**Kick-off: home pet companion robot**

Pet owners who are out all day want to see their animal, talk to it and play with it. We will sell them a small robot that drives itself round the home, directly online, with the first series on pre-order. Owners clean it themselves. Repairs reach us by post, so worn running gear must be quick to change.

Volume is 2,000 a year.

- **Size and mass:** at most 225 mm wide, 210 mm long and 210 mm high. At most 2 kg, so that it lifts with one hand.
- **Driving:** 0.3 m/s at the battery's nominal voltage, on hard floors and rugs. It turns on the spot and crosses door thresholds of 10 mm.
- **Running time:** 4 hours of mixed use per charge.
- **Tray:** an open tray on top carries 0.5 kg of treats or small things. The surface that food touches comes out without tools for washing. The tray takes 150 N downward, from a leaning hand or a cat that jumps up.
- **Watching:** 1080p video and two-way sound over the home's Wi-Fi. A light shows at a glance that the camera is on.
- **Play:** a light spot that moves on the floor from 0.2 to 0.8 m ahead of the robot. Any laser is class 1 to IEC 60825-1.
- **Finding its way:** it maps rooms, sees at least 270 degrees round itself at once, and stops by itself at the top of stairs.
- **Surroundings:** indoors, among pet hair. 100 ml of water spilt on top must not reach the electronics.
- **Charging:** from our existing 15 V, 2 A adaptor with a 5.5 x 2.1 mm barrel plug.
- **Cost:** works cost of 190 euros, with tools spread over the first 6,000 robots.

Processes and suppliers are open.

---

**What a home and a cat ask of it**

I budget 1.5 kg for the robot, so it weighs 2.0 kg laden, or 19.6 N. Three cases size it: turning on the spot when laden, a 10 mm threshold, and 150 N on the tray. The last is ten times the robot's own weight and sizes the frame.

**Tracks, not wheels and a castor**

Two wheels and a castor would be cheaper. But a 30 mm castor needs a push of 2.8 times its own load to mount a 10 mm step, and the drive wheels can't give that if it carries a quarter of the weight. Two short tracks drive at the front edge too. Their belts are 22 mm in radius at the ends, so they meet the step at 57 degrees and, with the weight shared evenly by front and rear, need a friction of tan 28.5° = 0.54 to climb it.

Each track is a triangle with two idlers 101.6 mm apart and a drive wheel 35 mm above them. This lifts the motor clear of the floor and leaves room for a bowl-shaped body between the pods. The bowl is 181 mm across and clears the floor by 21 mm. The pods lie in pockets in its sides, which keeps the width to 202 mm.

**Belt and drive**

The belt is a bought HTD 3M timing belt with a ribbed cover. All three wheels have 40 teeth, so the loop is 101.6 + 2 x 61.7 + 120 = 345 mm, a whole 115 teeth. At 150 rpm it runs 2.5 x 120 mm = 0.3 m/s.

Turning is the hard case, with the load on the belt under the four idlers. At a friction of 0.8 the tracks, 168 mm apart, each need 0.8 x 19.6 x 50.8 / 168 = 4.7 N, which is 0.09 N m at the 19.1 mm pitch radius. A 25 mm brushed gearmotor at 45:1 is rated at 0.12 N m. It would stall at 0.5 N m, far more than a turn needs, so the motor bridges limit the current to 1.3 A of the 2 A stall, which still gives 0.325 N m a side. The controller also ramps the drives, because a hard start could lift the front.

The rear axle is drawn back with 36 N, so the belt's tension is 36 / (1 + cos 34.6°) = 19.7 N, and it pulls the drive wheel down with 2 x 19.7 x sin 34.6° = 22 N. A ball bearing in a fixed sleeve inside the wheel takes this up, 4 mm from the belt's middle, and spares the gearbox most of it.

**Pods from plate and bar**

A die-cast pod frame would add two handed dies to the many moulds that 6,000 robots must already pay for. Each pod is instead built on a 3 mm plate of 6061 aluminium, cut by laser. Axles, sleeves and hubs are turned. The idlers are acetal and all four come from one mould; their bearing seats are bored afterwards. Only plates and shrouds are handed.

The rear axle slides in a slot, 4 mm forward to take the belt, and is then drawn back and clamped. Snap-on caps cover the idlers' outer bearings against hair.

**A frame for the weight of a hand**

The chassis is a hat of 3 mm 5052 aluminium, with an arm into a milled block on each pod. The arms butt in pockets there, which sets the tracks parallel. The pockets are 2.5 mm deep, so that the arms' nuts clear the gearboxes. With 150 N in the middle of the tray each pod carries 82 N, 40 mm outside the place where the arm narrows to 30 mm: 82 x 40 / 45 = 73 MPa, and about the same through its nut holes. At the tray's rim one pod takes 7 + 150 x 172 / 168 = 161 N, and the stress rises to 161 x 40 / 45 = 143 MPa. The arm also lies 22 mm behind the tray's middle, which twists it with 161 x 22 / 90 = 39 MPa of shear. Together that makes √(143² + 3 x 39²) = 158 MPa, and the alloy's yield is typically 193 but may be only 160, so the arms and their pockets must become wider. Sheet of 2.5 mm would reach 161 x 40 / 31 = 208 MPa in bending alone.

**Battery round the motors**

Both motors reach into the bowl, tail to tail. A single pack would either lie above them, where the leads run, or put its weight at one end. Two half packs stand before and behind them instead, in moulded cradles. Four 18650 cells of 3.4 Ah give 7.4 V x 6.8 Ah = 50 Wh, or 5.6 hours at an average of 9 W. Cells of 2.5 Ah would give 4.1 hours when new, which leaves nothing for ageing.

**Seeing round under a tray**

A scanner on top would see everything, but its 52 mm turret would take the middle of a tray well 102 mm across. I put it in a slot 13.4 mm high under the head. Four pillars carry the head. Each hides about 14 degrees from the scanner's laser and, at other bearings, as much from its receiver, which looks out 18 mm beside it. Together they cost about 115 degrees and leave 245.

The head shell is black polycarbonate that passes infrared, so four drop sensors and a range sensor look out through it without holes. The front drop sensors watch the floor about 150 mm ahead of the tracks' contact.

**Camera, light and pointer**

The camera sits in a white housing at the head's front edge, with a lit ring round the lens and a black baffle between the two. A light with a supply of its own would be only as honest as the software. So one switched 5 V feeds the light's board, which passes it on to the camera by two stiff wires, and the camera's USB lead carries only data and ground. A class 1 laser module on a nano servo tilts from 10 to 45 degrees down, which puts the spot 0.15 to 0.96 m ahead. The module's 1.2 g at 8 mm needs 0.0001 N m of the servo's 0.02. Turning the robot moves the spot sideways.

**Water from above**

The polypropylene liner lifts out by two finger hollows. The tray rises round the camera's notch. Below the head, a deck closes the bowl with a 3 mm foam cord squeezed into a 2.1 mm gap. Collars stand round the turret and the cable ways, and two channels lead water out at the rear.

**Moulds where the shape needs them**

Bowl, shrouds, deck, head, tray and most of the small camera pieces are injection moulded with draft, the large ones with walls of about 2 mm. Machining or printing their curves would be slow work at 2,000 a year. Flat frame pieces need no tools. Scanner, camera, computer, motors and sensors are bought complete. The control board is our own, with charger, bridges and supplies, and the barrel socket sits in the bowl's rear panel.

**Leads, assembly and repair**

The head's leads run down inside the two front pillars. Those of the deck have loops, so that the deck can be plugged in while it lies beside the bowl.

Socket, switch, chassis and cradles go into the bowl first. The finished pods slide in from the sides and take two screws each from below. Then follow packs, board carrier, deck, scanner ring, head, camera and laser, tray and liner. A worn pod comes off by its two screws and one plug. The head opens by four screws under the liner.

**Check against the brief**

- Size: met, 202 x 181 x 184 mm; longer tracks will take the length to the full 210 mm.
- Mass: met on the 1.5 kg budget. The pieces add up to nearer 1.7 kg by estimate, still under 2 kg, but longer pods add to this, so the changed robot must be weighed.
- Speed: not shown; 0.3 m/s takes the full 150 rpm under load at 7.4 V, and the gearmotor must be chosen by its speed curve to give that. The speed falls as the battery empties.
- Turning on the spot: met by calculation on hard floors with tracks of the present length, 0.09 of 0.12 N m, or 0.10 if the robot weighs 1.7 kg.
- Rugs and 10 mm thresholds: to be tested.
- 4 hours: to be tested; by calculation 5.6 hours with new cells, and at 80% of their capacity still 7.4 x 6.8 x 0.8 / 9 = 4.5 hours.
- 0.5 kg payload: met; at the liner's front edge it doesn't tip the robot, with 4.9 N x 18 mm against about 14.7 N x 47 mm.
- 150 N on the tray: missed at the front and rear edges, where the robot tips, since the liner reaches 18 and 10 mm beyond the tracks' contact, and the tray's rim 41 and 33 mm. In the middle the arms hold, at 81 MPa with their twist; at the sides 158 MPa leaves no margin until they are widened. The rest of the path is to be tested. The twist in the arms from a hand at the front or rear has still to be added.
- Washable surface without tools: met.
- Video and sound: the parts are chosen for it, with a 1080p camera; the stream over a home's Wi-Fi is to be tested.
- Camera light: to be tested for how well it shows by day. One switched supply feeds both light and camera, so that the camera can't run with the light switched off.
- Light spot: met, 0.15 to 0.96 m.
- Laser class: met for the pointer; the scanner's certificate is to be confirmed.
- View: missed, about 245 degrees of the 270; the robot must turn to see the rest. One rear pillar 10 mm wide, which hides 2 x 10 degrees, must replace the two, for about 245 + 4 x 14 - 2 x 10 = 281 degrees, and the computer and speaker must move forward to clear its post. Whether three pillars carry the 150 N has to be worked out. Mapping, and the range through the side windows, are to be tested.
- Stairs, hair and spill: to be tested.
- Adaptor: met, with a 5.5 x 2.1 mm socket; charging and running take 8.4 x 1.5 + 9 = 22 W before losses, of its 30 W.
- Quick change of running gear: met, two screws and one plug for a pod.
- Cost: not costed; parts, work and moulds must be priced against the 190 euros before release. Laser-cut frames, one idler mould, brushed motors and a bought scanner serve it.

The short track base has a price: a pull of 14.7 x 50.8 / 181 = 4 N at the tray tips the empty robot forward or back. The idlers must move apart until the belts fill the 210 mm, which sets their contacts 210 - 2 x 22 = 166 mm apart, and the tray must shrink from 176 mm across to less than 158 mm, as it sits 4 mm ahead of the pods' middle, so that a hand on any edge presses between them. This raises the pull in proportion, but it lengthens the pods, and turning then takes 0.10 x 83 / 50.8 = 0.16 N m, so it needs a stronger gearmotor of the same diameter. There is no bumper and no charging dock.

**Still tips under a hand**

The model that follows has neither these changes nor the wider arms and the single rear pillar yet. Tracks, gearmotors, tray, arms and pillars hold up its release.

design.py (build123d, millimetres) builds the pieces and their assembly, and ends with product, the parts list, where each made piece names the folder of its shop programs. Its other words: bodies: what moves as one, the first standing still; joins: how the copies of a body hold; joints: a tree, each at 0 in the pose drawn; couples: gears, screws, belts and cables; rolls: how it runs on the floor; cables: drawn only; order: each copy with the way it comes from, and how far; show: about six seconds of the product at work; along: threaded on before the wire is fixed; in_place: wound, tied or threaded where it sits; carries: the load of its use; yearly: how many are made in a year; spec: the ratings, loads, sizes and flows of such a product; drives: what moves each axis; tools: tool points with their payload. Part 1 of 3:

FILE: design.py
"""Home pet companion robot: a white bowl slung between two triangular track pods, under a black scanner head with a camera and a tray.

The robot faces -y; its left pod is at +x. Bearings are angles about z from the front toward the left."""

import functools
import itertools
import math

from build123d import *


LEFT, RIGHT = 1, -1
SIDES = (LEFT, RIGHT)
UP = (Align.CENTER, Align.CENTER, Align.MIN)
DOWN = (Align.CENTER, Align.CENTER, Align.MAX)


def sin(degrees):
    return math.sin(math.radians(degrees))


def cos(degrees):
    return math.cos(math.radians(degrees))


def tan(degrees):
    return math.tan(math.radians(degrees))


def polar(radius, bearing):
    return radius * sin(bearing), -radius * cos(bearing)


# Moulding and fastening
DRAFT = 1
WALL = 2
RIB = 1.2
M3, M3_CLEAR, M3_SINK = 3, 3.4, 6.8
PILOT, BOSS_D = 2.4, 6.4  # for 2.9 thread-forming screws
SMALL_PILOT, SMALL_BOSS_D = 1.8, 4.6  # for 2.2 thread-forming screws
CLINCH_HOLE = 4.2
INSERT_D, INSERT_L = 4, 5

# Bowl
BOWL_BOTTOM, RIM_Z, BOWL_WALL, RIM_ROUND = 21, 146, 2, 1.4
BOWL_ARCS = ((100, 30), (70, 60), (106, 88.8))  # radius and end slope of each arc, from the pole up
ARCH_R, ARCH_X, ARCH_Y = 28.5, 65.4, 2  # pocket over each pod
MOTOR_NOTCH_R, MOTOR_NOTCH_X, MOUNT_NOTCH_TOP, NOTCH_PLAY = 13.3, 59.5, 62.5, 0.6
PORT_Y, PORT_Z, PORT_W, PORT_TOP = 72, 70, 47, 80  # switch and socket panel at the rear
SWITCH_X, SWITCH_HOLE, SWITCH_PINS, JACK_X, JACK_HOLE = -8.5, (19.2, 12.9), 7, 14, 8.2
ARM_RELIEF, DRAIN_D, DRAIN_X = (40.5, 28), 3, 7  # the corner where the room for a chassis arm begins; drains at the pole

# Track pod. Across a pod, sizes count outward from the inner face of its plate.
PLATE_X, PLATE_T, POD_Y = 66, 3, 4
HALF_BASE, IDLER_Z, DRIVE_Z = 50.8, 22, 57  # they make the belt's pitch line 345 long
WHEELS = [(-HALF_BASE, IDLER_Z), (HALF_BASE, IDLER_Z), (0, DRIVE_Z)]  # front, rear, drive
SLOPE = math.degrees(math.atan2(DRIVE_Z - IDLER_Z, HALF_BASE))
GUIDE_R, BELT_R, BELT_W, BELT_MID = 16.5, IDLER_Z, 27, 18
TREAD_RIBS, TREAD_GROOVE, BELT_SHOULDER = 156, 1, 3
BELT_PITCH, BELT_TEETH, WHEEL_TEETH, CORD_LINE = 3, 115, 40, 0.38  # HTD 345-3M; 7.7 teeth are in mesh on the drive wheel
BELT_TOOTH, WHEEL_GROOVE, FLANK = (0.87, 1.17), (0.95, 1.3), 10  # HTD 3M: tip radius and height
TOOTHED_W, WHEEL_W = 22, 21.6  # between the belt's two edge guides
PITCH_R = BELT_PITCH * WHEEL_TEETH / (2 * math.pi)
WHEEL_R, RIM_R, RIM_BORE_R = PITCH_R - CORD_LINE, GUIDE_R - 0.2, 15.5
LOBE_R, PLATE_EDGE_Z, LOBE_BLEND = 17, 14.5, 6
SHROUD_POSTS, POST_L = [(-22, 25.5), (22, 21), (23, 46.5)], 25
AXLE_D, AXLE_FOOT_D, AXLE_RECESS, AXLE_THREAD_END = 5, 10, 0.6, 9
TONGUE_D, TONGUE_FLATS, TONGUE_L, SLOT_PLAY, TENSION_TRAVEL = 7, 5, 2.2, 0.2, (-4, 1)  # the rear axle in its slot
IDLER_BEARING, IDLER_SPAN = (5, 10, 4), 16  # MR105ZZ
CLIP_GROOVE, CLIP_T = 3.2, 0.6  # DIN 6799
CAP_R, CAP_SUNK, CAP_T = 14.6, 0.8, 1.4
FINGER_X, FINGER_W, FINGER_T, FINGER_HOOK, FINGER_LEAD = 13, 8, 1.5, 0.55, 30  # the hub cap's two snap fingers
DRIVE_BEARING = (4, 9, 4)  # 684ZZ
SLEEVE_PILOT, SLEEVE_FLANGE, SLEEVE_NOSE = 9, (23, 2.5), (11.2, 16)
HUB_AT, HUB_L, HUB_FLATS, HUB_BOSS_R, HUB_SCREW_WAY = 17, 8, 14, 9.6, 3.2
SEAT_PRESS, SLEEVE_PRESS, AXLE_PLAY, IDLER_FLOAT = 0.08, 0.01, 0.01, 0.2  # fits: in acetal, N7 in the sleeve, g6 on the axle
MOTOR_D, MOTOR_PILOT, MOTOR_HOLES = 25, (7, 2.5), 17  # 25 mm spur gearmotor face
SHAFT_D, SHAFT_PLAY, SHAFT_FLAT, SHAFT_L, FLAT_L, MOTOR_L = 4, 0.02, 3.5, 25, 8, 61  # its long D-shaft
MOUNT_W, MOUNT_H, MOUNT_L, MOUNT_Z = 20, 17, 36, 34.5
MOUNT_SIDE_HOLES, MOUNT_COUNTERBORE = [(-14.5, 1.5), (14.5, 1.5), (0, -3.5)], (6, 3.3)
POD_SCREW_X, POD_SCREW_SPAN = 55, 20
ARM_REACH, ARM_W, ARM_CORNER, POCKET_DEPTH, POCKET_PLAY = 61.5, 30, 4, 2.5, 0.15  # a chassis arm, and its pocket in the mount
ROOF_R, ROOF_SLOPE, SHROUD_W, SHROUD_FLANGE, SHROUD_ROUND = 26, 37, 35, 8, (3, 2.5)
SHROUD_TOP, SHROUD_BOTTOM, SHROUD_REAR, SHROUD_CHIN, SHROUD_LIP, SHROUD_BACK_R = 77.5, 13.5, 58, -32, -1.5, 11.5

# Chassis, battery and boards
CHASSIS_T, CARRIER_T, BEND_R = 3, 2, 3
CHASSIS_Z = MOUNT_Z + MOUNT_H / 2 - POCKET_DEPTH
CHASSIS_W, CHASSIS_HALF = 56, 39.5
FLANGE_EDGE, FLANGE_ROOT, FLANGE_GAP = 5, 7, 28  # beyond the screws; before the fork; between its prongs
CARRIER_Z, CARRIER_SCREW_X, CARRIER_SCREW_YS = 91, 21, (-71.5, 67.5)  # the screws stand clear of both boards
SLOT_SIZE, SLOT_Y, GROMMET_T, GROMMET_LIP = (58, 12), -1, 0.8, 1.5
PACK_SIZE, PACK_Y, CRADLE_SCREW_X, CRADLE_DRAIN_X = (68, 19, 37), 25.1, 22, 15
CARRIER_WINDOWS = [(0, -51, 28, 38), (0, 53, 25, 26), (0, 15, 24, 10), (-46, 1, 10, 10), (43, 10, 12, 26), (-36, -23, 14, 12), (36, -23, 14, 12)]  # 6 or more from each clinch standoff
CHASSIS_WINDOW = (26, 28)  # in each wall
CRADLE_H, CRADLE_WALL, CRADLE_SEAT = 20, 1.6, 7
PAD_SIZE, PAD_CORNER = (50, 12, 5), 2  # squeezed to 3.5
STANDOFF_L, PCB_T = 8, 1.6
BOARD_Z = CARRIER_Z + STANDOFF_L
CONTROL_SIZE, CONTROL_HOLES, CONTROL_Y = (82, 62), (74, 54), -37
SH_PITCH, PH_PITCH, XH_PITCH, VH_PITCH, XT30_PITCH = 1, 2, 2.5, 3.96, 5  # JST and Amass sockets
SOCKETS = {  # middle, turn of the row of pins, pitch
    "right motor": ((-23.5, 24), 0, PH_PITCH), "left motor": ((23.5, 24), 0, PH_PITCH), "pack": ((0, 24), 0, VH_PITCH), "switch": ((-36.5, 17.3), -90, XT30_PITCH),
    "charger": ((36.5, 17), 90, XH_PITCH), "head": ((37, -13.3), 90, PH_PITCH), "computer": ((-22, -26), 0, XH_PITCH), "scanner": ((18, -26.5), 0, PH_PITCH)}
COMPUTER_SIZE, COMPUTER_HOLES, COMPUTER_Y = (85, 56), [(x, y) for x in (-39, 19) for y in (-24.5, 24.5)], 36
DECK_POST_D, DECK_POST_L = 6, 50

# Deck and scanner
DECK_Z, DECK_CROWN, DECK_SKIRT, DECK_PLAY = 146.6, 0.8, 7, 0.6
TURRET_D, TURRET_GAP = 52, 1
SEAL_D, SEAL_GAP, DECK_LIP = 3, 2.1, 1.4  # a foam cord between the deck's skirt and the bowl
TURRET_COLLAR_H, SCUPPER_BEARING, SCUPPER_SIZE = 2.6, 165, (8, 0.7)  # a spill leaves the deck at the rear
SCANNER_EARS, SCANNER_DROP = [(x, y) for x in (-32, 32) for y in (-20, 20)], 9.5
SPEAKER_AT, SPEAKER_SIZE = (0, 48), (28, 5.5)
MIC_AT, MIC_SIZE = (-24, -44), (6, 2.7)
AERIAL_AT, AERIAL_SIZE = (-58, 0), (8, 36, 0.4)
RING_BORE_R, RING_T, WINDOW_R, WINDOW_T, WINDOW_PLAY, FOOT_R = 59, 1.8, 67.5, 1.8, 0.3, 70

# Head. Its heights count from the ceiling of the scanner slot.
CEILING_Z, HEAD_R, HEAD_H, FLARE = 160, 78, 18, 29
PILLAR_H = CEILING_Z - DECK_Z - RING_T
PILLARS = [(side * bearing, inner) for bearing, inner in ((46, 52), (124, 60)) for side in SIDES]  # bearing, inner radius
PILLAR_W, PILLAR_BLEND, PILLAR_SCREW_R = 13, 2, 65.5
PILLAR_SCREWS = [polar(PILLAR_SCREW_R, bearing) for bearing, _ in PILLARS]
CABLE_WAY_R, COLLAR_SIZE, COLLAR_H, COLLAR_WALL, COLLAR_PLAY = 58, (8.8, 7.8), 7.8, 1, 0.15  # the deck's collars round the cable ways
CABLE_WAYS = [polar(CABLE_WAY_R, bearing) for bearing, _ in PILLARS[:2]]
TRAY_EDGE, TRAY_ROUND, TRAY_PLAY = 3.3, 1.8, 0.5
TRAY_Z = CEILING_Z + HEAD_H + TRAY_EDGE
WELL_R, WELL_DEPTH, WELL_SLOPE, WELL_ROUND = 51, 15.5, 18, 5
TRAY_SCREWS, TRAY_BOSS_H = [polar(59, side * bearing) for bearing in (72, 160) for side in SIDES], 10
LINER_T, LINER_R, LINER_PLAY = 1.2, 64.5, 0.2
SCALLOP_R, SCALLOP_DEPTH, SCALLOP_X = 14, 5, 66  # finger room under the liner's flange
BLEND_W, BLEND_BACK, BLEND_TOP = 5, 2.4, 0.8  # the tray's blend up to the camera housing
SENSOR_SIZE, SENSOR_EYES, SENSOR_SOCKET, SENSOR_RIB_X = (19, 8, 3.6), 9, (6, 4, 5.2), 8.3
# The sensors look out through the head's cone, which is black but infrared-clear: radius, bearing and height of each, and its aim in bearing and downward
DROP_SENSORS = [(radius, side * bearing, height, side * aim, down) for radius, bearing, height, aim, down in ((75, 62, 12.5, 22, 45), (78, 150, 11, 150, 48)) for side in SIDES]
RANGE_SENSOR = (76.5, -23, 12, 4, 30)
HEAD_BOARD_AT, HEAD_BOARD_SIZE, PEG_D, PEG_SPAN = (64, 6, 4), (16, 34), 2, 29
HEAD_SOCKETS = {"control": ((0, -9), 0, SH_PITCH), "servo": ((-3.2, -3), 0, SH_PITCH), "laser": ((3.7, -3), 0, SH_PITCH),
                "light": ((-4.2, 3), 0, SH_PITCH), "front sensor": ((3.2, 3), 0, SH_PITCH), "other sensors": ((0, 9), 0, SH_PITCH)}

# Camera. Its depths count back from the front of the housing.
LENS_Y, LENS_Z = -87.5, 172.4
HOUSING_R, HOUSING_TOP, HOUSING_L, HOUSING_WALL = 11.1, 11, 20, 1.5
FACE_TOP, FACE_T, FACE_PLAY, FRONT_DEPTH = 9.1, 1, 0.15, 2.4
LIGHT_D, BAFFLE_D, GLASS_D, GLASS_T, LAMP_D = 16, 11.4, 9.4, 0.8, 1.6
LAMPS = [(side * 7.3, 7.1) for side in SIDES]
LIGHT_BOARD_DEPTH, LIGHT_BOARD_T, LENS_HOLE, LIGHT_LEAD_R, LIGHT_LEAD_PITCH = 9.2, 1, 10.7, 7.3, 2.8
CAMERA_SCREW_X, EAR_X, EAR_T, CAMERA_PCB_T = 14, 16.5, 1.6, 1.2
LENS_D, LENS_END = 8, 12  # M8 x 0.5 lens

# Laser pointer, which shines through a flush, deep red window in the head shell
SERVO_SIZE, SERVO_NOSE, SERVO_TABS = (15, 16, 8.2), 4, (3.5, 1, 3)  # the tabs: set-back, thickness, length
SPLINE_D, SPLINE_L = 3.9, 3.4
PIVOT = (26.6, -60.1, CEILING_Z + WALL + SERVO_SIZE[2] / 2)
LASER_D, LASER_L, LASER_OFFSET, LASER_SIDE, LASER_AIM = 6, 10.5, 8, 4.6, 25
PANE_BEARING, PANE_H, PANE_SIZE, PANE_PLAY, PANE_FLANGE = 15.7, 6.4, (6, 13), 0.1, (1.5, 1)  # the flange: overlap, thickness


# Shapes that several pieces share

def outline(points, plane=Plane.XY):
    """A closed outline. A point's third number rounds that corner."""
    with BuildSketch(plane) as sketch:
        twice_area = sum(a[0] * b[1] - a[1] * b[0] for a, b in zip(points, [*points[1:], points[0]]))
        Polygon(*[point[:2] for point in (points if twice_area > 0 else points[::-1])], align=None)
        for point in points:
            if len(point) > 2:
                fillet(sketch.vertices().sort_by_distance(point[:2])[0], point[2])
    return sketch.sketch


def half_section(points):
    """Radii and heights, to be revolved about z."""
    return outline(points, Plane.XZ)


def bosses(places, diameter, top, height, way=1):
    """Round bosses whose free ends lie at top, and which widen toward their roots; way -1 hangs them."""
    with BuildPart() as part:
        with Locations(*[Plane((x, y, top), z_dir=(0, 0, -way)) for x, y in places]):
            Cone(diameter / 2, diameter / 2 + height * tan(0.6), height, align=UP)
    return part.part


def pilots(places, diameter, mouth, depth, way=1):
    """Cored holes that narrow from their mouths; way -1 opens them downward."""
    with BuildPart() as holes:
        with Locations(*[Plane((x, y, mouth), z_dir=(0, 0, -way)) for x, y in places]):
            Cone(diameter / 2, diameter / 2 - depth * tan(0.6), depth, align=UP)
    return holes.part


def ribs(spans, top, height, way=1):
    """Ribs (x0, x1, y0, y1) whose free edges lie at top, and which widen toward their roots; way -1 hangs them."""
    with BuildPart() as part:
        for x0, x1, y0, y1 in spans:
            with BuildSketch(Plane.XY.offset(top)):
                with Locations(((x0 + x1) / 2, (y0 + y1) / 2)):
                    Rectangle(abs(x1 - x0), abs(y1 - y0))
            extrude(amount=height, dir=(0, 0, -way), taper=-0.6)
    return part.part


def track_outline(radius, plane=Plane.XY):
    """The triangle that a belt takes round the three wheels."""
    with BuildSketch(plane) as sketch:
        Polygon(*WHEELS, align=None)
        offset(amount=radius)
    return sketch.sketch


def along_track(count, pitch_radius, radius):
    """Places at even steps along a track, the first half a step from its top, each with its y pointing outward."""
    front, rear, drive = WHEELS
    legs, length = [], 0
    for centre, start, turn, goal in ((drive, 0, SLOPE, front), (front, SLOPE, 180 - SLOPE, rear), (rear, 180, 180 - SLOPE, drive), (drive, -SLOPE, SLOPE, drive)):
        arc = math.radians(turn) * pitch_radius
        legs.append((length, centre, start, arc))
        length += arc + math.dist(centre, goal)
    places = []
    for step in range(count):
        along = (step + 0.5) * length / count
        begin, centre, start, arc = [leg for leg in legs if leg[0] <= along][-1]
        run = along - begin
        places.append(Pos(*centre) * Rot(0, 0, start + math.degrees(min(run, arc) / pitch_radius)) * Pos(-max(run - arc, 0), radius))
    return places


def u_outline(radius, top, corner=0.5, plane=Plane.XY):
    """The camera's U: round below the lens, square above."""
    with BuildSketch(plane) as sketch:
        with BuildLine():
            ThreePointArc((-radius, 0), (0, -radius), (radius, 0))
            FilletPolyline((radius, 0), (radius, top), (-radius, top), (-radius, 0), radius=corner)
        make_face()
    return sketch.sketch


# Bowl

def bowl_arcs(inset):
    """Centre, radius, start and end slope of each arc of the bowl's section, and the point where the last ends."""
    arcs, r, z, start = [], 0, BOWL_BOTTOM + inset, 0
    for radius, end in BOWL_ARCS:
        radius -= inset
        centre = (r - radius * sin(start), z + radius * cos(start))
        arcs.append((centre, radius, start, end))
        r, z, start = centre[0] + radius * sin(end), centre[1] - radius * cos(end), end
    return arcs, (r, z)


def rim_radius(inset, height=RIM_Z):
    r, z = bowl_arcs(inset)[1]
    return r + (height - z) / tan(BOWL_ARCS[-1][1])


PORT_PANEL = Pos(0, PORT_Y, PORT_Z) * Rot(-90 - DRAFT, 0, 0)  # its z points out of the rear


@functools.cache
def bowl_body(inset, top):
    """The bowl as a solid, with the pockets for the pods and the rear panel: its outside, or with an inset its room."""
    arcs, waist = bowl_arcs(inset)
    with BuildPart() as body:
        with BuildSketch(Plane.XZ):
            with BuildLine():
                for centre, radius, start, end in arcs:
                    CenterArc(centre, radius, start - 90, end - start)
                Polyline(waist, (rim_radius(inset, top), top), (0, top), (0, BOWL_BOTTOM + inset))
            make_face()
        revolve(axis=Axis.Z)
        with BuildPart(mode=Mode.PRIVATE) as arch:
            extrude(track_outline(ARCH_R + inset, Plane.YZ.shift_origin((0, ARCH_Y, 0))), amount=100)
            split(bisect_by=Plane((ARCH_X - inset, 0, DRIVE_Z + ARCH_R), z_dir=(cos(DRAFT), 0, -sin(DRAFT))))
            mirror(about=Plane.YZ)
        add(arch.part, mode=Mode.SUBTRACT)
        with BuildSketch(Plane.XY.offset(PORT_TOP + inset)):
            with Locations((0, PORT_Y + (PORT_TOP + inset - PORT_Z) * tan(DRAFT) + 20)):
                RectangleRounded(PORT_W + 2 * inset, 40 + 2 * inset, 1.5 + inset)
        extrude(amount=-40, taper=-DRAFT, mode=Mode.SUBTRACT)
    return body.part


CRADLE_YS = [POD_Y - PACK_Y, POD_Y + PACK_Y]
CRADLE_SCREWS = [(side * CRADLE_SCREW_X, y) for y in CRADLE_YS for side in SIDES]
CRADLE_DRAINS = [(side * CRADLE_DRAIN_X, y) for y in CRADLE_YS for side in SIDES]


def port_holes(depth):
    """Holes for the rocker switch and the charging socket."""
    with BuildPart() as holes:
        with BuildSketch(Plane(PORT_PANEL).offset(1)):
            with Locations((SWITCH_X, 0)):
                Rectangle(*SWITCH_HOLE)
            with Locations((JACK_X, 0)):
                Circle(JACK_HOLE / 2)
        extrude(amount=-depth - 1)
    return holes.part


def make_bowl():
    room = bowl_body(BOWL_WALL, RIM_Z + 1)
    with BuildPart() as bowl:
        add(bowl_body(0, RIM_Z))
        fillet(bowl.edges().group_by(Axis.Z)[-1], RIM_ROUND)
        add(room, mode=Mode.SUBTRACT)
        # Bosses for the chassis, with ribs that leave a way to the drains
        with BuildPart(mode=Mode.PRIVATE) as seats:
            add(bosses(CRADLE_SCREWS, BOSS_D, CHASSIS_Z, 20))
            add(ribs([(math.copysign(DRAIN_D, x), x, y - RIB / 2, y + RIB / 2) for x, y in CRADLE_SCREWS], CHASSIS_Z - 3, 16))
            add(ribs([(x - RIB / 2, x + RIB / 2, math.copysign(DRAIN_D, y), y) for x, y in CRADLE_SCREWS], CHASSIS_Z - 3, 16))
            add(bowl_body(BOWL_WALL / 2, RIM_Z), mode=Mode.INTERSECT)
        add(seats.part)
        with BuildPart(mode=Mode.PRIVATE) as cores:
            add(pilots(CRADLE_SCREWS, PILOT, CHASSIS_Z, 15))
            add(bowl_body(BOWL_WALL - 0.3, RIM_Z), mode=Mode.INTERSECT)
        add(cores.part, mode=Mode.SUBTRACT)
        add(bosses([(side * DRAIN_X, 0) for side in SIDES], DRAIN_D, BOWL_BOTTOM + 4, 5), mode=Mode.SUBTRACT)
        add(port_holes(BOWL_WALL + 1), mode=Mode.SUBTRACT)
        # Ways in for each pod's motor and mount, which also let in the cooling air
        with BuildPart(mode=Mode.PRIVATE) as notch:
            with BuildSketch(Plane.YZ.shift_origin((0, POD_Y, DRIVE_Z)).offset(MOTOR_NOTCH_X)):
                Circle(MOTOR_NOTCH_R)
                Trapezoid(2 * MOTOR_NOTCH_R + 1.4, 20, 88, align=(Align.CENTER, Align.MAX))
            extrude(amount=PLATE_X + 1 - MOTOR_NOTCH_X)
            rear = POD_Y + MOUNT_L + NOTCH_PLAY
            add(ribs([(PLATE_X - MOUNT_W - NOTCH_PLAY, PLATE_X + 1, POD_Y - NOTCH_PLAY, rear), (ARM_RELIEF[0], PLATE_X, ARM_RELIEF[1], rear)], MOUNT_NOTCH_TOP, 40))
            mirror(about=Plane.YZ)
        add(notch.part, mode=Mode.SUBTRACT)
    return bowl.part


# Track pod

MOUNT_AT = (MOUNT_L / 2, MOUNT_Z)
MOUNT_SCREWS = [(MOUNT_AT[0] + x, MOUNT_Z + z) for x, z in MOUNT_SIDE_HOLES]
MOTOR_SCREWS = [(side * MOTOR_HOLES / 2, DRIVE_Z) for side in SIDES]


def plate_outline():
    with BuildSketch() as sketch:
        add(track_outline(LOBE_R))
        with Locations((0, PLATE_EDGE_Z)):
            Rectangle(200, 20, align=(Align.CENTER, Align.MAX), mode=Mode.SUBTRACT)
        with Locations(*WHEELS[:2]):
            Circle(LOBE_R)
        fillet(sketch.vertices().sort_by_distance((0, PLATE_EDGE_Z))[:2], LOBE_BLEND)
    return sketch.sketch


def plate_flat():
    """The plate's outline with the rear axle's slot and the holes for the motor's screws."""
    with BuildSketch() as sketch:
        add(plate_outline())
        with Locations((HALF_BASE + sum(TENSION_TRAVEL) / 2, IDLER_Z)):
            RectangleRounded(TONGUE_D + TENSION_TRAVEL[1] - TENSION_TRAVEL[0], TONGUE_FLATS + SLOT_PLAY, 1, mode=Mode.SUBTRACT)
        with Locations(*MOTOR_SCREWS):
            Circle(M3_CLEAR / 2, mode=Mode.SUBTRACT)
    return sketch.sketch


def make_left_pod_plate():
    with BuildPart() as plate:
        extrude(plate_flat(), amount=PLATE_T)
        with Locations(*[Plane((x, y, 0), z_dir=(0, 0, -1)) for x, y in (*SHROUD_POSTS, WHEELS[0])], *[Plane((x, y, PLATE_T)) for x, y in MOUNT_SCREWS]):
            CounterSinkHole(M3_CLEAR / 2, M3_SINK / 2, counter_sink_angle=90)
        with Locations(WHEELS[2]):
            Hole(SLEEVE_PILOT / 2)
        with Locations((*WHEELS[0], PLATE_T)):
            Cylinder(AXLE_FOOT_D / 2, AXLE_RECESS, align=DOWN, mode=Mode.SUBTRACT)  # locates the front axle's foot
    return plate.part


def make_right_pod_plate():
    with BuildPart() as plate:
        add(make_left_pod_plate())
        mirror(about=Plane.YZ, mode=Mode.REPLACE)
    return plate.part


def tooth_outline(radius, height):
    """A round-tipped tooth that hangs from y = 0."""
    x, y = radius * cos(FLANK), radius - height - radius * sin(FLANK)
    root = x + (0.5 - y) * tan(FLANK)
    with BuildSketch() as sketch:
        with BuildLine():
            ThreePointArc((-x, y), (0, -height), (x, y))
            Polyline((x, y), (root, 0.5), (-root, 0.5), (-x, y))
        make_face()
    return sketch.sketch


def make_belt():
    """A timing belt with a ribbed cover. It is cured as a round ring, and drawn as it lies on the wheels."""
    with BuildPart() as belt:
        extrude(track_outline(BELT_R), amount=BELT_W / 2, both=True)
        fillet(belt.edges().filter_by(Plane.XY), BELT_SHOULDER)
        extrude(track_outline(GUIDE_R), amount=BELT_W, both=True, mode=Mode.SUBTRACT)
        with Locations(*along_track(TREAD_RIBS, BELT_R, BELT_R)):
            Cylinder(TREAD_GROOVE / 2, BELT_W, mode=Mode.SUBTRACT)
        # The teeth, between two edge guides that keep it on the wheels
        with BuildSketch():
            add(track_outline(WHEEL_R))
            with Locations(*along_track(BELT_TEETH, PITCH_R, WHEEL_R)):
                add(tooth_outline(*BELT_TOOTH), mode=Mode.SUBTRACT)
        extrude(amount=TOOTHED_W / 2, both=True, mode=Mode.SUBTRACT)
    return belt.part


@functools.cache
def wheel_teeth():
    """The toothed ring of all three wheels, drafted both ways from the middle of the belt."""
    with BuildPart() as ring:
        with BuildSketch():
            Circle(WHEEL_R)
            with PolarLocations(WHEEL_R, WHEEL_TEETH, 180 / WHEEL_TEETH):
                add(tooth_outline(*WHEEL_GROOVE), rotation=-90, mode=Mode.SUBTRACT)
        extrude(amount=WHEEL_W / 2, both=True, taper=0.55)
        Hole(RIM_R - 0.2)
    return ring.part


IDLER_SEAT_R = (IDLER_BEARING[1] - SEAT_PRESS) / 2
IDLER_HUB_R = IDLER_SEAT_R + WALL


def make_idler():
    """Its origin lies in the middle of the belt."""
    seat, hub, width = IDLER_SEAT_R, IDLER_HUB_R, IDLER_BEARING[2]
    end, face, side, web = IDLER_SPAN / 2, BELT_W / 2, WHEEL_W / 2, WALL / 2
    with BuildPart() as idler:
        revolve(half_section([
            (seat - 0.8, 0), (seat - 0.7, width - end), (seat, width - end), (seat, 0.3 - end), (seat + 0.3, -end), (hub, -end), (hub + 0.15, -web, 0.8),
            (RIM_BORE_R - 0.12, -web, 0.8), (RIM_BORE_R, -side), (RIM_R, -side), (RIM_R, side), (RIM_R - 0.05, face - 0.4), (RIM_R - 0.4, face),
            (CAP_R + 0.55, face), (CAP_R + 0.25, face - 0.4), (CAP_R + 0.12, web, 0.8),
            (hub + 0.15, web, 0.8), (hub, end), (seat + 0.3, end), (seat, end - 0.3), (seat, end - width), (seat - 0.7, end - width)]), Axis.Z)
        add(wheel_teeth())
        with PolarLocations(FINGER_X + 0.05, 2):
            Box(FINGER_T + 2 * FINGER_HOOK, FINGER_W + 0.6, WALL, align=(Align.MAX, Align.CENTER, Align.CENTER), mode=Mode.SUBTRACT)  # for the cap's fingers
    return idler.part


CAP_TOP = BELT_W / 2 - CAP_SUNK
CAP_UNDER = CAP_TOP - CAP_T


def make_hub_cap():
    """Its origin is the idler's. It stands on the idler's hub, and two fingers hook behind the web: 10 N push it on, 16 N prise it off."""
    end, hook = IDLER_SPAN / 2, 0.05 - WALL / 2
    barb = hook - FINGER_HOOK
    tip = barb - 0.4 - (FINGER_HOOK + 0.3) / tan(FINGER_LEAD)
    with BuildPart() as cap:
        revolve(half_section([
            (0, CAP_TOP + 0.6), (CAP_R - 4, CAP_TOP + 0.3), (CAP_R - 2.5, CAP_TOP), (CAP_R, CAP_TOP), (CAP_R, CAP_UNDER), (IDLER_HUB_R, CAP_UNDER),
            (IDLER_HUB_R - 0.1, end), (IDLER_HUB_R - 1.1, end), (IDLER_HUB_R - 1.2, CAP_UNDER + 0.4), (0, CAP_UNDER + 0.6)]), Axis.Z)
        finger = outline([(FINGER_X - FINGER_T - 0.1, CAP_UNDER), (FINGER_X, CAP_UNDER), (FINGER_X, hook), (FINGER_X + FINGER_HOOK, barb), (FINGER_X + FINGER_HOOK, barb - 0.4),
                          (FINGER_X - 0.3, tip), (FINGER_X - FINGER_T + 0.1, tip)], Plane.XZ)
        extrude(finger, amount=FINGER_W / 2, both=True)
        mirror(about=Plane.YZ)
        with Locations((0, 4.5 - CAP_R)):
            Hole(1)  # to prise it off
    return cap.part


IDLER_SEAT = BELT_MID - IDLER_SPAN / 2
CLIP_AT = BELT_MID + IDLER_SPAN / 2 + IDLER_FLOAT
AXLE_FOOT_R, AXLE_END = AXLE_FOOT_D / 2 - 0.03, CLIP_AT + 2.2
FRONT_AXLE_ROOT = [(AXLE_FOOT_R - 0.2, PLATE_T - AXLE_RECESS), (AXLE_FOOT_R, PLATE_T - AXLE_RECESS + 0.2)]
REAR_AXLE_ROOT = [(TONGUE_D / 2 - 0.3, PLATE_T - TONGUE_L), (TONGUE_D / 2, PLATE_T - TONGUE_L + 0.3), (TONGUE_D / 2, PLATE_T), (AXLE_FOOT_R - 0.2, PLATE_T), (AXLE_FOOT_R, PLATE_T + 0.2)]


def axle_profile():
    """From the foot out to the end."""
    seat, groove = (AXLE_D - AXLE_PLAY) / 2, CLIP_GROOVE / 2
    return [(AXLE_FOOT_R, IDLER_SEAT - 1.1), (AXLE_FOOT_R - 0.3, IDLER_SEAT - 0.8), (seat + 0.6, IDLER_SEAT - 0.8), (seat + 0.6, IDLER_SEAT), (seat, IDLER_SEAT),
            (seat, CLIP_AT), (groove, CLIP_AT), (groove, CLIP_AT + CLIP_T + 0.05), (seat, CLIP_AT + CLIP_T + 0.05), (seat, AXLE_END - 0.4), (seat - 0.4, AXLE_END)]


def tapped_hole(depth):
    """A blind M3 hole down from z = 0: thread, tap drill and point."""
    with BuildPart() as hole:
        revolve(half_section([(0, 0), (M3 / 2, 0), (M3 / 2, -depth), (1.25, -depth), (1.25, -depth - 1.5), (0, -depth - 2.25)]), Axis.Z)
    return hole.part


def axle_body(root):
    start = root[0][1]
    with BuildPart() as axle:
        revolve(half_section([(0, start), *root, *axle_profile(), (0, AXLE_END)]), Axis.Z)
        with Locations(Plane((0, 0, start), z_dir=(0, 0, -1))):
            add(tapped_hole(AXLE_THREAD_END - start), mode=Mode.SUBTRACT)
    return axle.part


def make_axle():  # the front one: a countersunk screw draws its foot into the plate's recess
    return axle_body(FRONT_AXLE_ROOT)


def make_rear_axle():  # its tongue slides in the plate's slot and can't turn; it is drawn back with 36 N and clamped from the plate's inner face
    with BuildPart() as axle:
        add(axle_body(REAR_AXLE_ROOT))
        with GridLocations(0, TONGUE_FLATS + TONGUE_D, 1, 2):
            Box(TONGUE_D, TONGUE_D, PLATE_T, align=UP, mode=Mode.SUBTRACT)
    return axle.part


SET_SCREW_AT = HUB_AT + HUB_L / 2


def drive_wheel_blank():
    """The drive wheel as it is moulded; its origin lies in the middle of the belt."""
    side, mouth = WHEEL_W / 2, HUB_AT - BELT_MID
    web, top = mouth + WALL, mouth + HUB_L + WALL
    with BuildPart() as wheel:
        revolve(half_section([
            (0, mouth), (RIM_BORE_R - 0.12, mouth, 0.8), (RIM_BORE_R, -side), (RIM_R, -side), (RIM_R, side), (RIM_BORE_R, side), (RIM_BORE_R - 0.12, web, 0.3),
            (HUB_BOSS_R + 0.1, web, 0.3), (HUB_BOSS_R, top, 2), (0, top)]), Axis.Z)
        add(wheel_teeth())
        with BuildSketch(Plane.XY.offset(mouth)):
            RegularPolygon((HUB_FLATS - SEAT_PRESS) / 2, 6, major_radius=False)
        extrude(amount=HUB_L, mode=Mode.SUBTRACT)
    return wheel.part


def make_drive_wheel():  # the hub's set screw stands in its boss and keeps it on; with that screw out, it slides off and bares the motor's screws
    with BuildPart() as wheel:
        add(drive_wheel_blank())
        with Locations(Plane((0, 0, SET_SCREW_AT - BELT_MID), z_dir=(0, 1, 0))):
            Cylinder(HUB_SCREW_WAY / 2, BELT_R, align=UP, mode=Mode.SUBTRACT)
    return wheel.part


DRIVE_SEAT = SLEEVE_NOSE[1] - DRIVE_BEARING[2]


def sleeve_profile():
    bore, pilot, flange, nose = MOTOR_PILOT[0] / 2 + 0.025, SLEEVE_PILOT / 2 - 0.02, SLEEVE_FLANGE[0] / 2, SLEEVE_NOSE[0] / 2
    top, end, seat = PLATE_T + SLEEVE_FLANGE[1], SLEEVE_NOSE[1], (DRIVE_BEARING[1] - SLEEVE_PRESS) / 2
    return [(bore, 0.3), (pilot - 0.3, 0.3), (pilot, 0.6), (pilot, PLATE_T), (flange, PLATE_T), (flange, top - 0.3), (flange - 0.3, top), (nose, top), (nose, end - 0.2), (nose - 0.2, end),
            (seat + 0.3, end), (seat, end - 0.3), (seat, DRIVE_SEAT), (bore, DRIVE_SEAT)]


def make_drive_sleeve():  # centres the gearmotor, and holds a bearing round its shaft inside the wheel, so that the belt doesn't pull on the gearbox
    with BuildPart() as sleeve:
        revolve(half_section(sleeve_profile()), Axis.Z)
        with GridLocations(MOTOR_HOLES, 0, 2, 1):
            Hole(M3_CLEAR / 2)
    return sleeve.part


HUB_CHAMFER, HUB_FACE_R, HUB_CORNER = 0.4, HUB_FLATS / 2 - 0.2, 1.4


def make_drive_hub():
    end = [(SHAFT_D / 2, HUB_CHAMFER), (SHAFT_D / 2 + HUB_CHAMFER, 0), (HUB_FACE_R, 0), (HUB_FACE_R + HUB_CORNER, HUB_CORNER)]
    with BuildPart() as hub:
        with BuildSketch():
            RegularPolygon(HUB_FLATS / 2, 6, major_radius=False)
        extrude(amount=HUB_L)
        revolve(half_section([*end, *[(r, HUB_L - z) for r, z in end[::-1]]]), Axis.Z, mode=Mode.INTERSECT)
        with Locations(Plane((0, 0, HUB_L / 2), z_dir=(0, 1, 0))):
            Cylinder(M3 / 2, HUB_FLATS, align=UP, mode=Mode.SUBTRACT)
    return hub.part


MOUNT_THREAD = 8
POCKET_W, POCKET_END, POCKET_CORNER = ARM_W + 2 * POCKET_PLAY, PLATE_X - ARM_REACH, ARM_CORNER - 0.5


def make_pod_mount():
    """x runs along the pod from its middle, y up, z outward; z = 0 lies on the pod plate. One piece serves both sides."""
    with BuildPart() as mount:
        Box(MOUNT_L, MOUNT_H, MOUNT_W, align=DOWN)
        with Locations(*MOUNT_SIDE_HOLES):
            add(tapped_hole(MOUNT_THREAD), mode=Mode.SUBTRACT)
        # The chassis's arm lies in this pocket and butts against its end, which sets the track straight
        with BuildSketch(Plane.XZ.offset(-MOUNT_H / 2)):
            with Locations((0, -POCKET_END - MOUNT_W)):
                RectangleRounded(POCKET_W, 2 * MOUNT_W, POCKET_CORNER)
        extrude(amount=POCKET_DEPTH, mode=Mode.SUBTRACT)
        # The pod comes off by two screws from below
        with Locations(*[Plane((end * POD_SCREW_SPAN / 2, -MOUNT_H / 2, POD_SCREW_X - PLATE_X), z_dir=(0, -1, 0)) for end in (-1, 1)]):
            CounterBoreHole(M3_CLEAR / 2, MOUNT_COUNTERBORE[0] / 2, MOUNT_COUNTERBORE[1])
    return mount.part


def on_roof(x, y):
    """A point of the pod in the shroud's frame, whose x runs up the front slope from the front wheel."""
    x, y = x - WHEELS[0][0], y - WHEELS[0][1]
    return x * cos(ROOF_SLOPE) + y * sin(ROOF_SLOPE), y * cos(ROOF_SLOPE) - x * sin(ROOF_SLOPE)


ROOF_END = (SHROUD_TOP - IDLER_Z - ROOF_R * cos(ROOF_SLOPE)) / sin(ROOF_SLOPE)


def shroud_prism():
    """The shroud's outline as seen from the side, with draft."""
    def back_edge_x(height):
        return (SHROUD_BACK_R - (height - DRIVE_Z) * cos(SLOPE)) / sin(SLOPE)

    rear_top = DRIVE_Z + (SHROUD_BACK_R - SHROUD_REAR * sin(SLOPE)) / cos(SLOPE)
    chin, lip = Vector(*on_roof(SHROUD_CHIN, SHROUD_BOTTOM)), Vector(SHROUD_LIP, ROOF_R)
    side = outline([tuple(lip + (lip - chin) * 0.2)[:2], (chin.X, chin.Y, 6), (*on_roof(SHROUD_REAR, SHROUD_BOTTOM), 4), (*on_roof(SHROUD_REAR, rear_top), 12),
                    (*on_roof(back_edge_x(SHROUD_TOP), SHROUD_TOP), 12), (ROOF_END - 5 * cos(ROOF_SLOPE), ROOF_R + 5 * sin(ROOF_SLOPE))], Plane.XY.offset(SHROUD_ROUND[1]))
    with BuildPart() as prism:
        extrude(side, amount=SHROUD_W, taper=0.6)
        extrude(side, amount=-SHROUD_ROUND[1] - 1)
    return prism.part


def shroud_room():
    """The room behind the shroud's face, below the flange and behind the roof."""
    edge = ROOF_R - SHROUD_FLANGE
    with BuildPart() as room:
        with BuildSketch(Plane.XY.offset(SHROUD_W - WALL)):
            Polygon((-30, edge), (-30, -90), (130, -90), (130, 40), (ROOF_END - 0.5, 40), (ROOF_END - 0.5, edge), align=None)
        extrude(amount=-SHROUD_W, taper=-0.6)
    return room.part


def shroud_channel(start):
    """The room between roof and flange, which widens toward the lip."""
    with BuildPart() as channel:
        for x in (start, ROOF_END + 3):
            grow = (ROOF_END / 2 - x) * tan(0.55)
            low, roof, near, far = ROOF_R - SHROUD_FLANGE - 0.5, ROOF_R - WALL + grow, WALL - grow, SHROUD_W - WALL + grow
            add(outline([(low, near), (roof + 0.3, near, 0.8), (roof - 0.3, far, 1), (low, far)], Plane.YZ.offset(x)))
        loft(ruled=True)
    return channel.part


SHROUD_BOSS_AT = PLATE_T + POST_L


@functools.cache
def make_left_shroud():
    outer, inner = SHROUD_ROUND
    posts = [on_roof(*post) for post in SHROUD_POSTS]
    with BuildPart() as shroud:
        extrude(outline([(-80, 0), (ROOF_R + 0.3, 0, inner), (ROOF_R - 0.3, SHROUD_W, outer), (-80, SHROUD_W)], Plane.YZ.offset(-20)), amount=140)
        add(shroud_prism(), mode=Mode.INTERSECT)
        add(shroud_room(), mode=Mode.SUBTRACT)
        add(shroud_channel(SHROUD_LIP - 3), mode=Mode.SUBTRACT)
        # Bosses for brass inserts
        add(bosses(posts, 2 * INSERT_D, SHROUD_BOSS_AT, SHROUD_W - 1 - SHROUD_BOSS_AT, way=-1))
        add(pilots(posts, INSERT_D, SHROUD_BOSS_AT, INSERT_L + 0.4, way=-1), mode=Mode.SUBTRACT)
    return shroud.part


def make_right_shroud():
    with BuildPart() as shroud:
        add(make_left_shroud())
        mirror(about=Plane.YZ, mode=Mode.REPLACE)
    return shroud.part


# Chassis and what it carries

ARM_Y = POD_Y + MOUNT_AT[0]
CHASSIS_SCREWS = [(side * POD_SCREW_X, ARM_Y + end * POD_SCREW_SPAN / 2) for side in SIDES for end in (-1, 1)]
CARRIER_SCREWS = [(side * CARRIER_SCREW_X, y) for y in CARRIER_SCREW_YS for side in SIDES]
CONTROL_SCREWS = [(side * CONTROL_HOLES[0] / 2, CONTROL_Y + end * CONTROL_HOLES[1] / 2) for end in (-1, 1) for side in SIDES]
COMPUTER_SCREWS = [(x, COMPUTER_Y + y) for x, y in COMPUTER_HOLES]
CHASSIS_H = CARRIER_Z - CHASSIS_Z
FLANGE_TIPS = {way: abs(y - POD_Y) + FLANGE_EDGE for way, y in zip((-1, 1), CARRIER_SCREW_YS)}  # front and rear, from the middle
FORK_ROOT = CHASSIS_HALF + CHASSIS_T + BEND_R + FLANGE_ROOT


def chassis_arm():
    """The corners of the arm that reaches out into the left pod's mount, with a gusset in front."""
    root, gusset, front, rear = CHASSIS_W / 2, PLATE_X - MOUNT_W - 2, ARM_Y - ARM_W / 2, ARM_Y + ARM_W / 2
    return [(root, front - (gusset - root), 4), (gusset, front, 4), (ARM_REACH, front, ARM_CORNER), (ARM_REACH, rear, ARM_CORNER), (root, rear, 3)]


def make_chassis():  # a hat section
    wall, big, under = CHASSIS_HALF + CHASSIS_T, BEND_R + CHASSIS_T, CHASSIS_H - CHASSIS_T
    front, rear = ([(way * wall, 0, big), (way * wall, under, BEND_R), (way * tip, under), (way * tip, CHASSIS_H), (way * CHASSIS_HALF, CHASSIS_H, big), (way * CHASSIS_HALF, CHASSIS_T, BEND_R)]
                   for way, tip in FLANGE_TIPS.items())
    with BuildPart() as chassis:
        extrude(outline([*rear, *front[::-1]], Plane.YZ.shift_origin((0, POD_Y, 0))), amount=CHASSIS_W / 2, both=True)
        extrude(chassis_floor(), amount=CHASSIS_T)
        extrude(Pos(0, 0, under) * fork_gaps(FORK_ROOT), amount=CHASSIS_T, mode=Mode.SUBTRACT)
        with BuildSketch(Plane.XZ.shift_origin((0, 0, CHASSIS_H / 2))):
            RectangleRounded(*CHASSIS_WINDOW, 4)
        extrude(amount=2 * CHASSIS_HALF, both=True, mode=Mode.SUBTRACT)
        with Locations(*CRADLE_SCREWS, *CRADLE_DRAINS):
            Cylinder(M3_CLEAR / 2, CHASSIS_T, align=UP, mode=Mode.SUBTRACT)
        with Locations(*CHASSIS_SCREWS, *[(x, y, under) for x, y in CARRIER_SCREWS]):
            Cylinder(CLINCH_HOLE / 2, CHASSIS_T, align=UP, mode=Mode.SUBTRACT)
    return chassis.part


def fork_gaps(root):
    """What is cut out between the prongs of each flange, from root outward."""
    with BuildSketch() as sketch:
        with Locations((0, POD_Y)):
            with GridLocations(0, 2 * root + 40, 1, 2):
                RectangleRounded(FLANGE_GAP, 40, 4)
    return sketch.sketch


def chassis_floor(front=BEND_R - CHASSIS_HALF, rear=CHASSIS_HALF - BEND_R):
    """The chassis's floor between two lines across it, with its two arms."""
    half = [(CHASSIS_W / 2, POD_Y + front), *chassis_arm(), (CHASSIS_W / 2, POD_Y + rear)]
    return outline([*half, *[(-x, *rest) for x, *rest in half[::-1]]])


def carrier_outline():
    half = [(27, POD_Y - FLANGE_TIPS[-1], 4), (42, -68.5, 4), (54, -46, 6), (54, 0, 20), (60, 37, 6), (44, 65, 4), (27, POD_Y + FLANGE_TIPS[1], 4)]
    return outline([*half, *[(-x, *rest) for x, *rest in half[::-1]]])


def make_board_carrier():
    with BuildPart() as carrier:
        extrude(carrier_outline(), amount=CARRIER_T)
        with BuildSketch():
            with Locations((0, SLOT_Y)):
                SlotOverall(*SLOT_SIZE)  # for the leads from below
            for x, y, width, length in CARRIER_WINDOWS:
                with Locations((x, y)):
                    RectangleRounded(width, length, 4)
            with Locations(*CARRIER_SCREWS, *PILLAR_SCREWS):
                Circle(M3_CLEAR / 2)
            with Locations(*CONTROL_SCREWS, *COMPUTER_SCREWS):
                Circle(CLINCH_HOLE / 2)
        extrude(amount=CARRIER_T, mode=Mode.SUBTRACT)
    return carrier.part


def cradle_body(inset, floor, top):
    with BuildPart() as body:
        with BuildSketch(Plane.XY.offset(floor)):
            RectangleRounded(PACK_SIZE[0] + 0.4 + 2 * (CRADLE_WALL - inset), PACK_SIZE[1] + 0.4 + 2 * (CRADLE_WALL - inset), 2.2 - inset)
        extrude(amount=top - floor, taper=-DRAFT)
    return body.part


def make_battery_cradle():
    with BuildPart() as cradle:
        add(cradle_body(0, 0, CRADLE_H))
        add(cradle_body(CRADLE_WALL, WALL, CRADLE_H), mode=Mode.SUBTRACT)
        half = PACK_SIZE[1] / 2 - 2.5
        add(ribs([(x - RIB / 2, x + RIB / 2, -half, half) for x in (-29, -10, 10, 29)], CRADLE_SEAT, CRADLE_SEAT - 1))
        with Locations(*[(side * x, 0) for x in (CRADLE_SCREW_X, CRADLE_DRAIN_X) for side in SIDES]):
            Hole(M3_CLEAR / 2)
    return cradle.part


def make_battery_pad():
    with BuildPart() as pad:
        with BuildSketch():
            RectangleRounded(*PAD_SIZE[:2], PAD_CORNER)
        extrude(amount=PAD_SIZE[2])
    return pad.part


DECK_POST_THREAD, DECK_POST_CHAMFER = 7, 0.5


def make_deck_post():
    with BuildPart() as post:
        Cylinder(DECK_POST_D / 2, DECK_POST_L, align=UP)
        chamfer(post.edges().filter_by(GeomType.CIRCLE), DECK_POST_CHAMFER)
        with Locations(Plane.XY.offset(DECK_POST_L), Plane.XY.reverse()):
            add(tapped_hole(DECK_POST_THREAD), mode=Mode.SUBTRACT)
    return post.part


def make_control_board():
    with BuildPart() as board:
        with BuildSketch():
            RectangleRounded(*CONTROL_SIZE, 3)
            with GridLocations(*CONTROL_HOLES, 2, 2):
                Circle(1.6, mode=Mode.SUBTRACT)
        extrude(amount=PCB_T)
    return board.part


# Deck and head

DECK_R = rim_radius(BOWL_WALL) - DECK_PLAY
DECK_EDGE = RIM_Z - 0.6 - DECK_Z
SEAL_Z = DECK_EDGE - DECK_LIP - SEAL_D / 2
SKIRT_R = rim_radius(BOWL_WALL, DECK_Z + SEAL_Z) - SEAL_GAP
DECK_SEAT = CARRIER_Z + CARRIER_T + DECK_POST_L - DECK_Z
GRILLE = [(SPEAKER_AT[0] + x, SPEAKER_AT[1] + y) for radius, count in ((0, 1), (4.2, 6), (8.4, 12)) for x, y in (polar(radius, k * 360 / count) for k in range(count))]


def collars(grow):
    """The deck's two collars, on which scanner ring and front pillars are located; shrunk or grown, their holes."""
    with BuildPart() as both:
        with BuildSketch(Plane.XY.offset(COLLAR_H)):
            for at, (bearing, _) in zip(CABLE_WAYS, PILLARS):
                with Locations(at):
                    RectangleRounded(*[size + 2 * grow for size in COLLAR_SIZE], 2.5 + grow, rotation=bearing)
        extrude(amount=-COLLAR_H - WALL, taper=-0.6)
    return both.part


def make_deck():
    """z = 0 is its flat top."""
    seat, edge, hole, foot = FOOT_R + 0.6, DECK_EDGE, TURRET_D / 2 + TURRET_GAP, DECK_EDGE - DECK_SKIRT
    with BuildPart() as deck:
        revolve(half_section([
            (hole, -WALL), (hole + 0.1, TURRET_COLLAR_H), (hole + 1.2, TURRET_COLLAR_H), (hole + 1.6, 0), (seat, 0), (seat + 0.2, DECK_CROWN), (seat + 3, DECK_CROWN), (DECK_R, edge),
            (DECK_R, edge - DECK_LIP), (SKIRT_R + 0.02, edge - DECK_LIP), (SKIRT_R - 0.04, foot + 0.4), (SKIRT_R - 0.4, foot), (SKIRT_R - 1.3, foot),
            (SKIRT_R - 1.5, edge - WALL + 0.5, 0.8), (seat + 6, -WALL)]), Axis.Z)
        # Collars that keep a spill out of the cable ways, and scuppers that lead it out under the scanner ring
        add(collars(0))
        chamfer(deck.edges().group_by(Axis.Z)[-1], 0.4)
        with Locations(*[Pos(*polar(RING_BORE_R - 3, side * SCUPPER_BEARING), -SCUPPER_SIZE[1]) * Rot(0, 0, side * SCUPPER_BEARING) for side in SIDES]):
            Box(SCUPPER_SIZE[0], 40, 3, align=(Align.CENTER, Align.MAX, Align.MIN), mode=Mode.SUBTRACT)
        # Underneath: sockets for the posts, bosses for the scanner, seats for speaker and microphone, ribs
        add(bosses(PILLAR_SCREWS, DECK_POST_D + 2.8, DECK_SEAT - 2, 4, way=-1))
        add(bosses(SCANNER_EARS, BOSS_D, -SCANNER_DROP, SCANNER_DROP - 1, way=-1))
        for at, (diameter, _) in ((SPEAKER_AT, SPEAKER_SIZE), (MIC_AT, MIC_SIZE)):
            add(bosses([at], diameter + 2.6, -WALL - 2.5, 3, way=-1))
            with Locations((*at, -WALL)):
                Cylinder(diameter / 2 + 0.1, 3, align=DOWN, mode=Mode.SUBTRACT)
        with PolarLocations(0, 2):
            add(ribs([(-RIB / 2, RIB / 2, 66, SKIRT_R - 0.8), *[(32 - RIB / 2, 32 + RIB / 2, end * 20, end * 79) for end in (-1, 1)], (32 - RIB / 2, 32 + RIB / 2, -20, 20)], -WALL - 4, 4.2, way=-1))
        with Locations(*[(x, y, DECK_SEAT) for x, y in PILLAR_SCREWS]):
            Cylinder(DECK_POST_D / 2 + 0.15, 3, align=DOWN, mode=Mode.SUBTRACT)
            Hole(M3_CLEAR / 2)
        add(pilots(SCANNER_EARS, PILOT, -SCANNER_DROP, SCANNER_DROP - 1.4, way=-1), mode=Mode.SUBTRACT)
        with Locations(*GRILLE):
            Hole(1)
        with Locations(MIC_AT):
            CounterSinkHole(1.5, 3, counter_sink_angle=90)
        add(collars(-COLLAR_WALL), mode=Mode.SUBTRACT)
    return deck.part


def pillar_plane(bearing, radius=0):
    """Upright, facing outward at that bearing."""
    return Plane((*polar(radius, bearing), 0), x_dir=(cos(bearing), sin(bearing), 0), z_dir=(*polar(1, bearing), 0))


def pillar_body(bearing, inner, grow=0.0):
    """A pillar of the head from its inner face outward, before the head's cone trims it."""
    foot, head = PILLAR_W / 2 + grow, PILLAR_W / 2 + grow + PILLAR_H * tan(2)
    half = [(foot, -PILLAR_H - grow), (head, 0, PILLAR_BLEND), (head + 3, 0), (head + 3, 1)] if grow >= 0 else [(foot, -PILLAR_H + WALL), (head, WALL + 0.5)]
    with BuildPart() as pillar:
        extrude(outline([*half, *[(-x, *rest) for x, *rest in half[::-1]]], pillar_plane(bearing, 40)), amount=50)
        split(bisect_by=Plane((*polar(inner - grow, bearing), -PILLAR_H), z_dir=(*polar(cos(DRAFT), bearing), sin(DRAFT))))
    return pillar.part


def flared(radius, bottom, top):
    """A cone of the head's flare, with that radius at z = 0."""
    with BuildPart() as cone:
        with Locations((0, 0, bottom)):
            Cone(radius + bottom * tan(FLARE), radius + top * tan(FLARE), top - bottom, align=UP)
    return cone.part


def window_bays():
    """The room on each side between a front and a rear pillar."""
    front, rear = PILLARS[0][0], PILLARS[2][0]
    with BuildPart() as bays:
        with BuildSketch():
            for side in SIDES:
                add(outline([polar(radius, side * bearing) for radius, bearing in ((62, front), (86, front), (90, (front + rear) / 2), (86, rear), (62, rear))]))
        extrude(amount=PILLAR_H - WINDOW_PLAY)
        with Locations((0, 0, PILLAR_H)):
            for bearing, inner in PILLARS:
                add(pillar_body(bearing, inner, WINDOW_PLAY), mode=Mode.SUBTRACT)
    return bays.part

def make_scanner_ring():
    """The head's foot, with an infrared-clear window on each side; z = 0 is its top, where the pillars stand."""
    with BuildPart() as ring:
        add(flared(WINDOW_R, 0, PILLAR_H))
        add(flared(WINDOW_R - WINDOW_T / cos(FLARE), 0, PILLAR_H), mode=Mode.SUBTRACT)
        add(window_bays(), mode=Mode.INTERSECT)
        with BuildSketch():
            Circle(WINDOW_R)
            Circle(RING_BORE_R, mode=Mode.SUBTRACT)
            for bearing, inner in PILLARS:
                with Locations(polar((inner + FOOT_R) / 2, bearing)):
                    RectangleRounded(PILLAR_W - 0.4, FOOT_R - inner, 1.5, rotation=bearing)
            with Locations(*PILLAR_SCREWS):
                Circle(M3_CLEAR / 2, mode=Mode.SUBTRACT)
        extrude(amount=-RING_T)
        add(Pos(0, 0, -RING_T) * collars(COLLAR_PLAY), mode=Mode.SUBTRACT)
    return ring.part


CAMERA_PLANE = Plane((0, LENS_Y, LENS_Z - CEILING_Z), x_dir=(1, 0, 0), z_dir=(0, -1, 0))
INNER_R = HEAD_R - WALL / cos(FLARE)
PANE_SEAT = Rot(0, 0, PANE_BEARING) * Pos(0, -HEAD_R - PANE_H * tan(FLARE), PANE_H) * Rot(90 + FLARE, 0, 0)  # its z points out of the cone
PEGS = [(0, end * PEG_SPAN / 2) for end in (-1, 1)]


def sensor_seat(radius, bearing, height, aim, down):
    """The middle of a sensor's face, in the head; its z points back along the beam."""
    return Pos(*polar(radius, bearing), height) * Rot(0, 0, aim) * Rot(down - 90, 0, 0)


def sensor_cradle(radius, bearing, height, aim, down):
    """Two ribs with a V that takes a sensor by its face and its lower edge."""
    edge = SENSOR_SIZE[1] / 2
    y, top = edge * sin(down), height - edge * cos(down) + 2.2
    with BuildPart() as cradle:
        with Locations(Pos(*polar(radius, bearing)) * Rot(0, 0, aim)):
            add(ribs([(side * SENSOR_RIB_X - RIB / 2, side * SENSOR_RIB_X + RIB / 2, y - 3.5, y + 4.6) for side in SIDES], top, top - 1))
        with Locations(sensor_seat(radius, bearing, height, aim, down)):
            Box(2 * SENSOR_SIZE[0], 2 * edge, 10, align=UP, mode=Mode.SUBTRACT)
        add(flared(INNER_R + 1, 0, HEAD_H), mode=Mode.INTERSECT)
    return cradle.part


def pane_plug(play):
    """The laser window's outline through the cone, narrowing outward; in the window's frame."""
    with BuildPart() as plug:
        with BuildSketch(Plane.XY.offset(-WALL - 1.5)):
            RectangleRounded(*[size + 2 * play + 0.3 for size in PANE_SIZE], 1.2 + play)
        extrude(amount=WALL + 2, taper=2.5)
    return plug.part


@functools.cache
def head_body():
    """The head's outside as a solid."""
    with BuildPart() as body:
        for bearing, inner in PILLARS:
            add(pillar_body(bearing, inner))
        Cylinder(100, HEAD_H, align=UP)
        add(flared(HEAD_R, -PILLAR_H - 1, HEAD_H + 1), mode=Mode.INTERSECT)
    return body.part


def make_head_shell():
    with BuildPart() as head:
        add(head_body())
        with BuildPart(mode=Mode.PRIVATE) as room:
            for bearing, inner in PILLARS:
                add(pillar_body(bearing, inner, -1.7))
            with Locations((0, 0, WALL)):
                Cylinder(100, HEAD_H, align=UP)
            add(flared(INNER_R, -PILLAR_H, HEAD_H + 1), mode=Mode.INTERSECT)
        add(room.part, mode=Mode.SUBTRACT)
        # Notch for the camera housing
        notch = HOUSING_R + 0.3
        with BuildSketch(CAMERA_PLANE.offset(2)):
            Circle(notch)
            Trapezoid(2 * notch + 0.35, 10, 89, rotation=180, align=(Align.CENTER, Align.MAX))
        extrude(amount=-HOUSING_L - 2.3, mode=Mode.SUBTRACT)
        add(PANE_SEAT * pane_plug(PANE_PLAY), mode=Mode.SUBTRACT)
        # Slots for the camera's ears, a nest for the servo, cradles for the sensors, pegs for the head board, bosses for the tray
        ear = LENS_Y + HOUSING_L
        add(ribs([(side * (HOUSING_R + 1.2), side * EAR_X, y, y + RIB) for side in SIDES for y in (ear + 0.1, ear - EAR_T - RIB - 0.1)], WALL + 3, 4))
        add(ribs([(side * CAMERA_SCREW_X - RIB / 2, side * CAMERA_SCREW_X + RIB / 2, ear + 0.6, ear + 5) for side in SIDES], WALL + 3, 4))
        x, y, _ = PIVOT
        front, rear, tab = y - SERVO_NOSE, y - SERVO_NOSE + SERVO_SIZE[1], x + SERVO_TABS[0]
        add(ribs([(x0, x0 + RIB, y0, y0 + SERVO_TABS[2]) for x0 in (tab - RIB - 0.1, tab + SERVO_TABS[1] + 0.1) for y0 in (front - SERVO_TABS[2] - 0.1, rear + 0.1)], WALL + 5, 6))
        for sensor in (*DROP_SENSORS, RANGE_SENSOR):
            add(sensor_cradle(*sensor))
        with Locations(HEAD_BOARD_AT):
            add(ribs([(-6, 6, y - RIB / 2, y + RIB / 2) for _, y in PEGS], 0, HEAD_BOARD_AT[2] - 1))
            add(bosses(PEGS, PEG_D, PCB_T + 0.8, PCB_T + HEAD_BOARD_AT[2]))
        add(bosses(TRAY_SCREWS, BOSS_D, TRAY_BOSS_H, TRAY_BOSS_H - 1))
        add(pilots(TRAY_SCREWS, PILOT, TRAY_BOSS_H, TRAY_BOSS_H - 1.4), mode=Mode.SUBTRACT)
        with Locations(*[(x, y, -PILLAR_H) for x, y in PILLAR_SCREWS]):
            Cylinder(M3_CLEAR / 2, WALL, align=UP, mode=Mode.SUBTRACT)
        add(Pos(0, 0, DECK_Z - CEILING_Z) * collars(COLLAR_PLAY), mode=Mode.SUBTRACT)
    return head.part


def make_laser_window():  # glued in from inside, flush with the cone; it passes 650 nm and looks black
    overlap, thickness = PANE_FLANGE
    outside, inside, back = (PANE_SEAT.inverse() * flared(radius, -5, HEAD_H) for radius in (HEAD_R, INNER_R, INNER_R - thickness / cos(FLARE)))
    with BuildPart() as window:
        with BuildSketch(Plane.XY.offset(-WALL - 1.5)):
            with Locations((0, overlap + 0.5)):
                RectangleRounded(PANE_SIZE[0] + 2 * overlap, PANE_SIZE[1] - 1, 1)
        extrude(amount=2)
        add(inside, mode=Mode.INTERSECT)
        add(pane_plug(0))
        add(outside, mode=Mode.INTERSECT)
        add(back, mode=Mode.SUBTRACT)
    return window.part
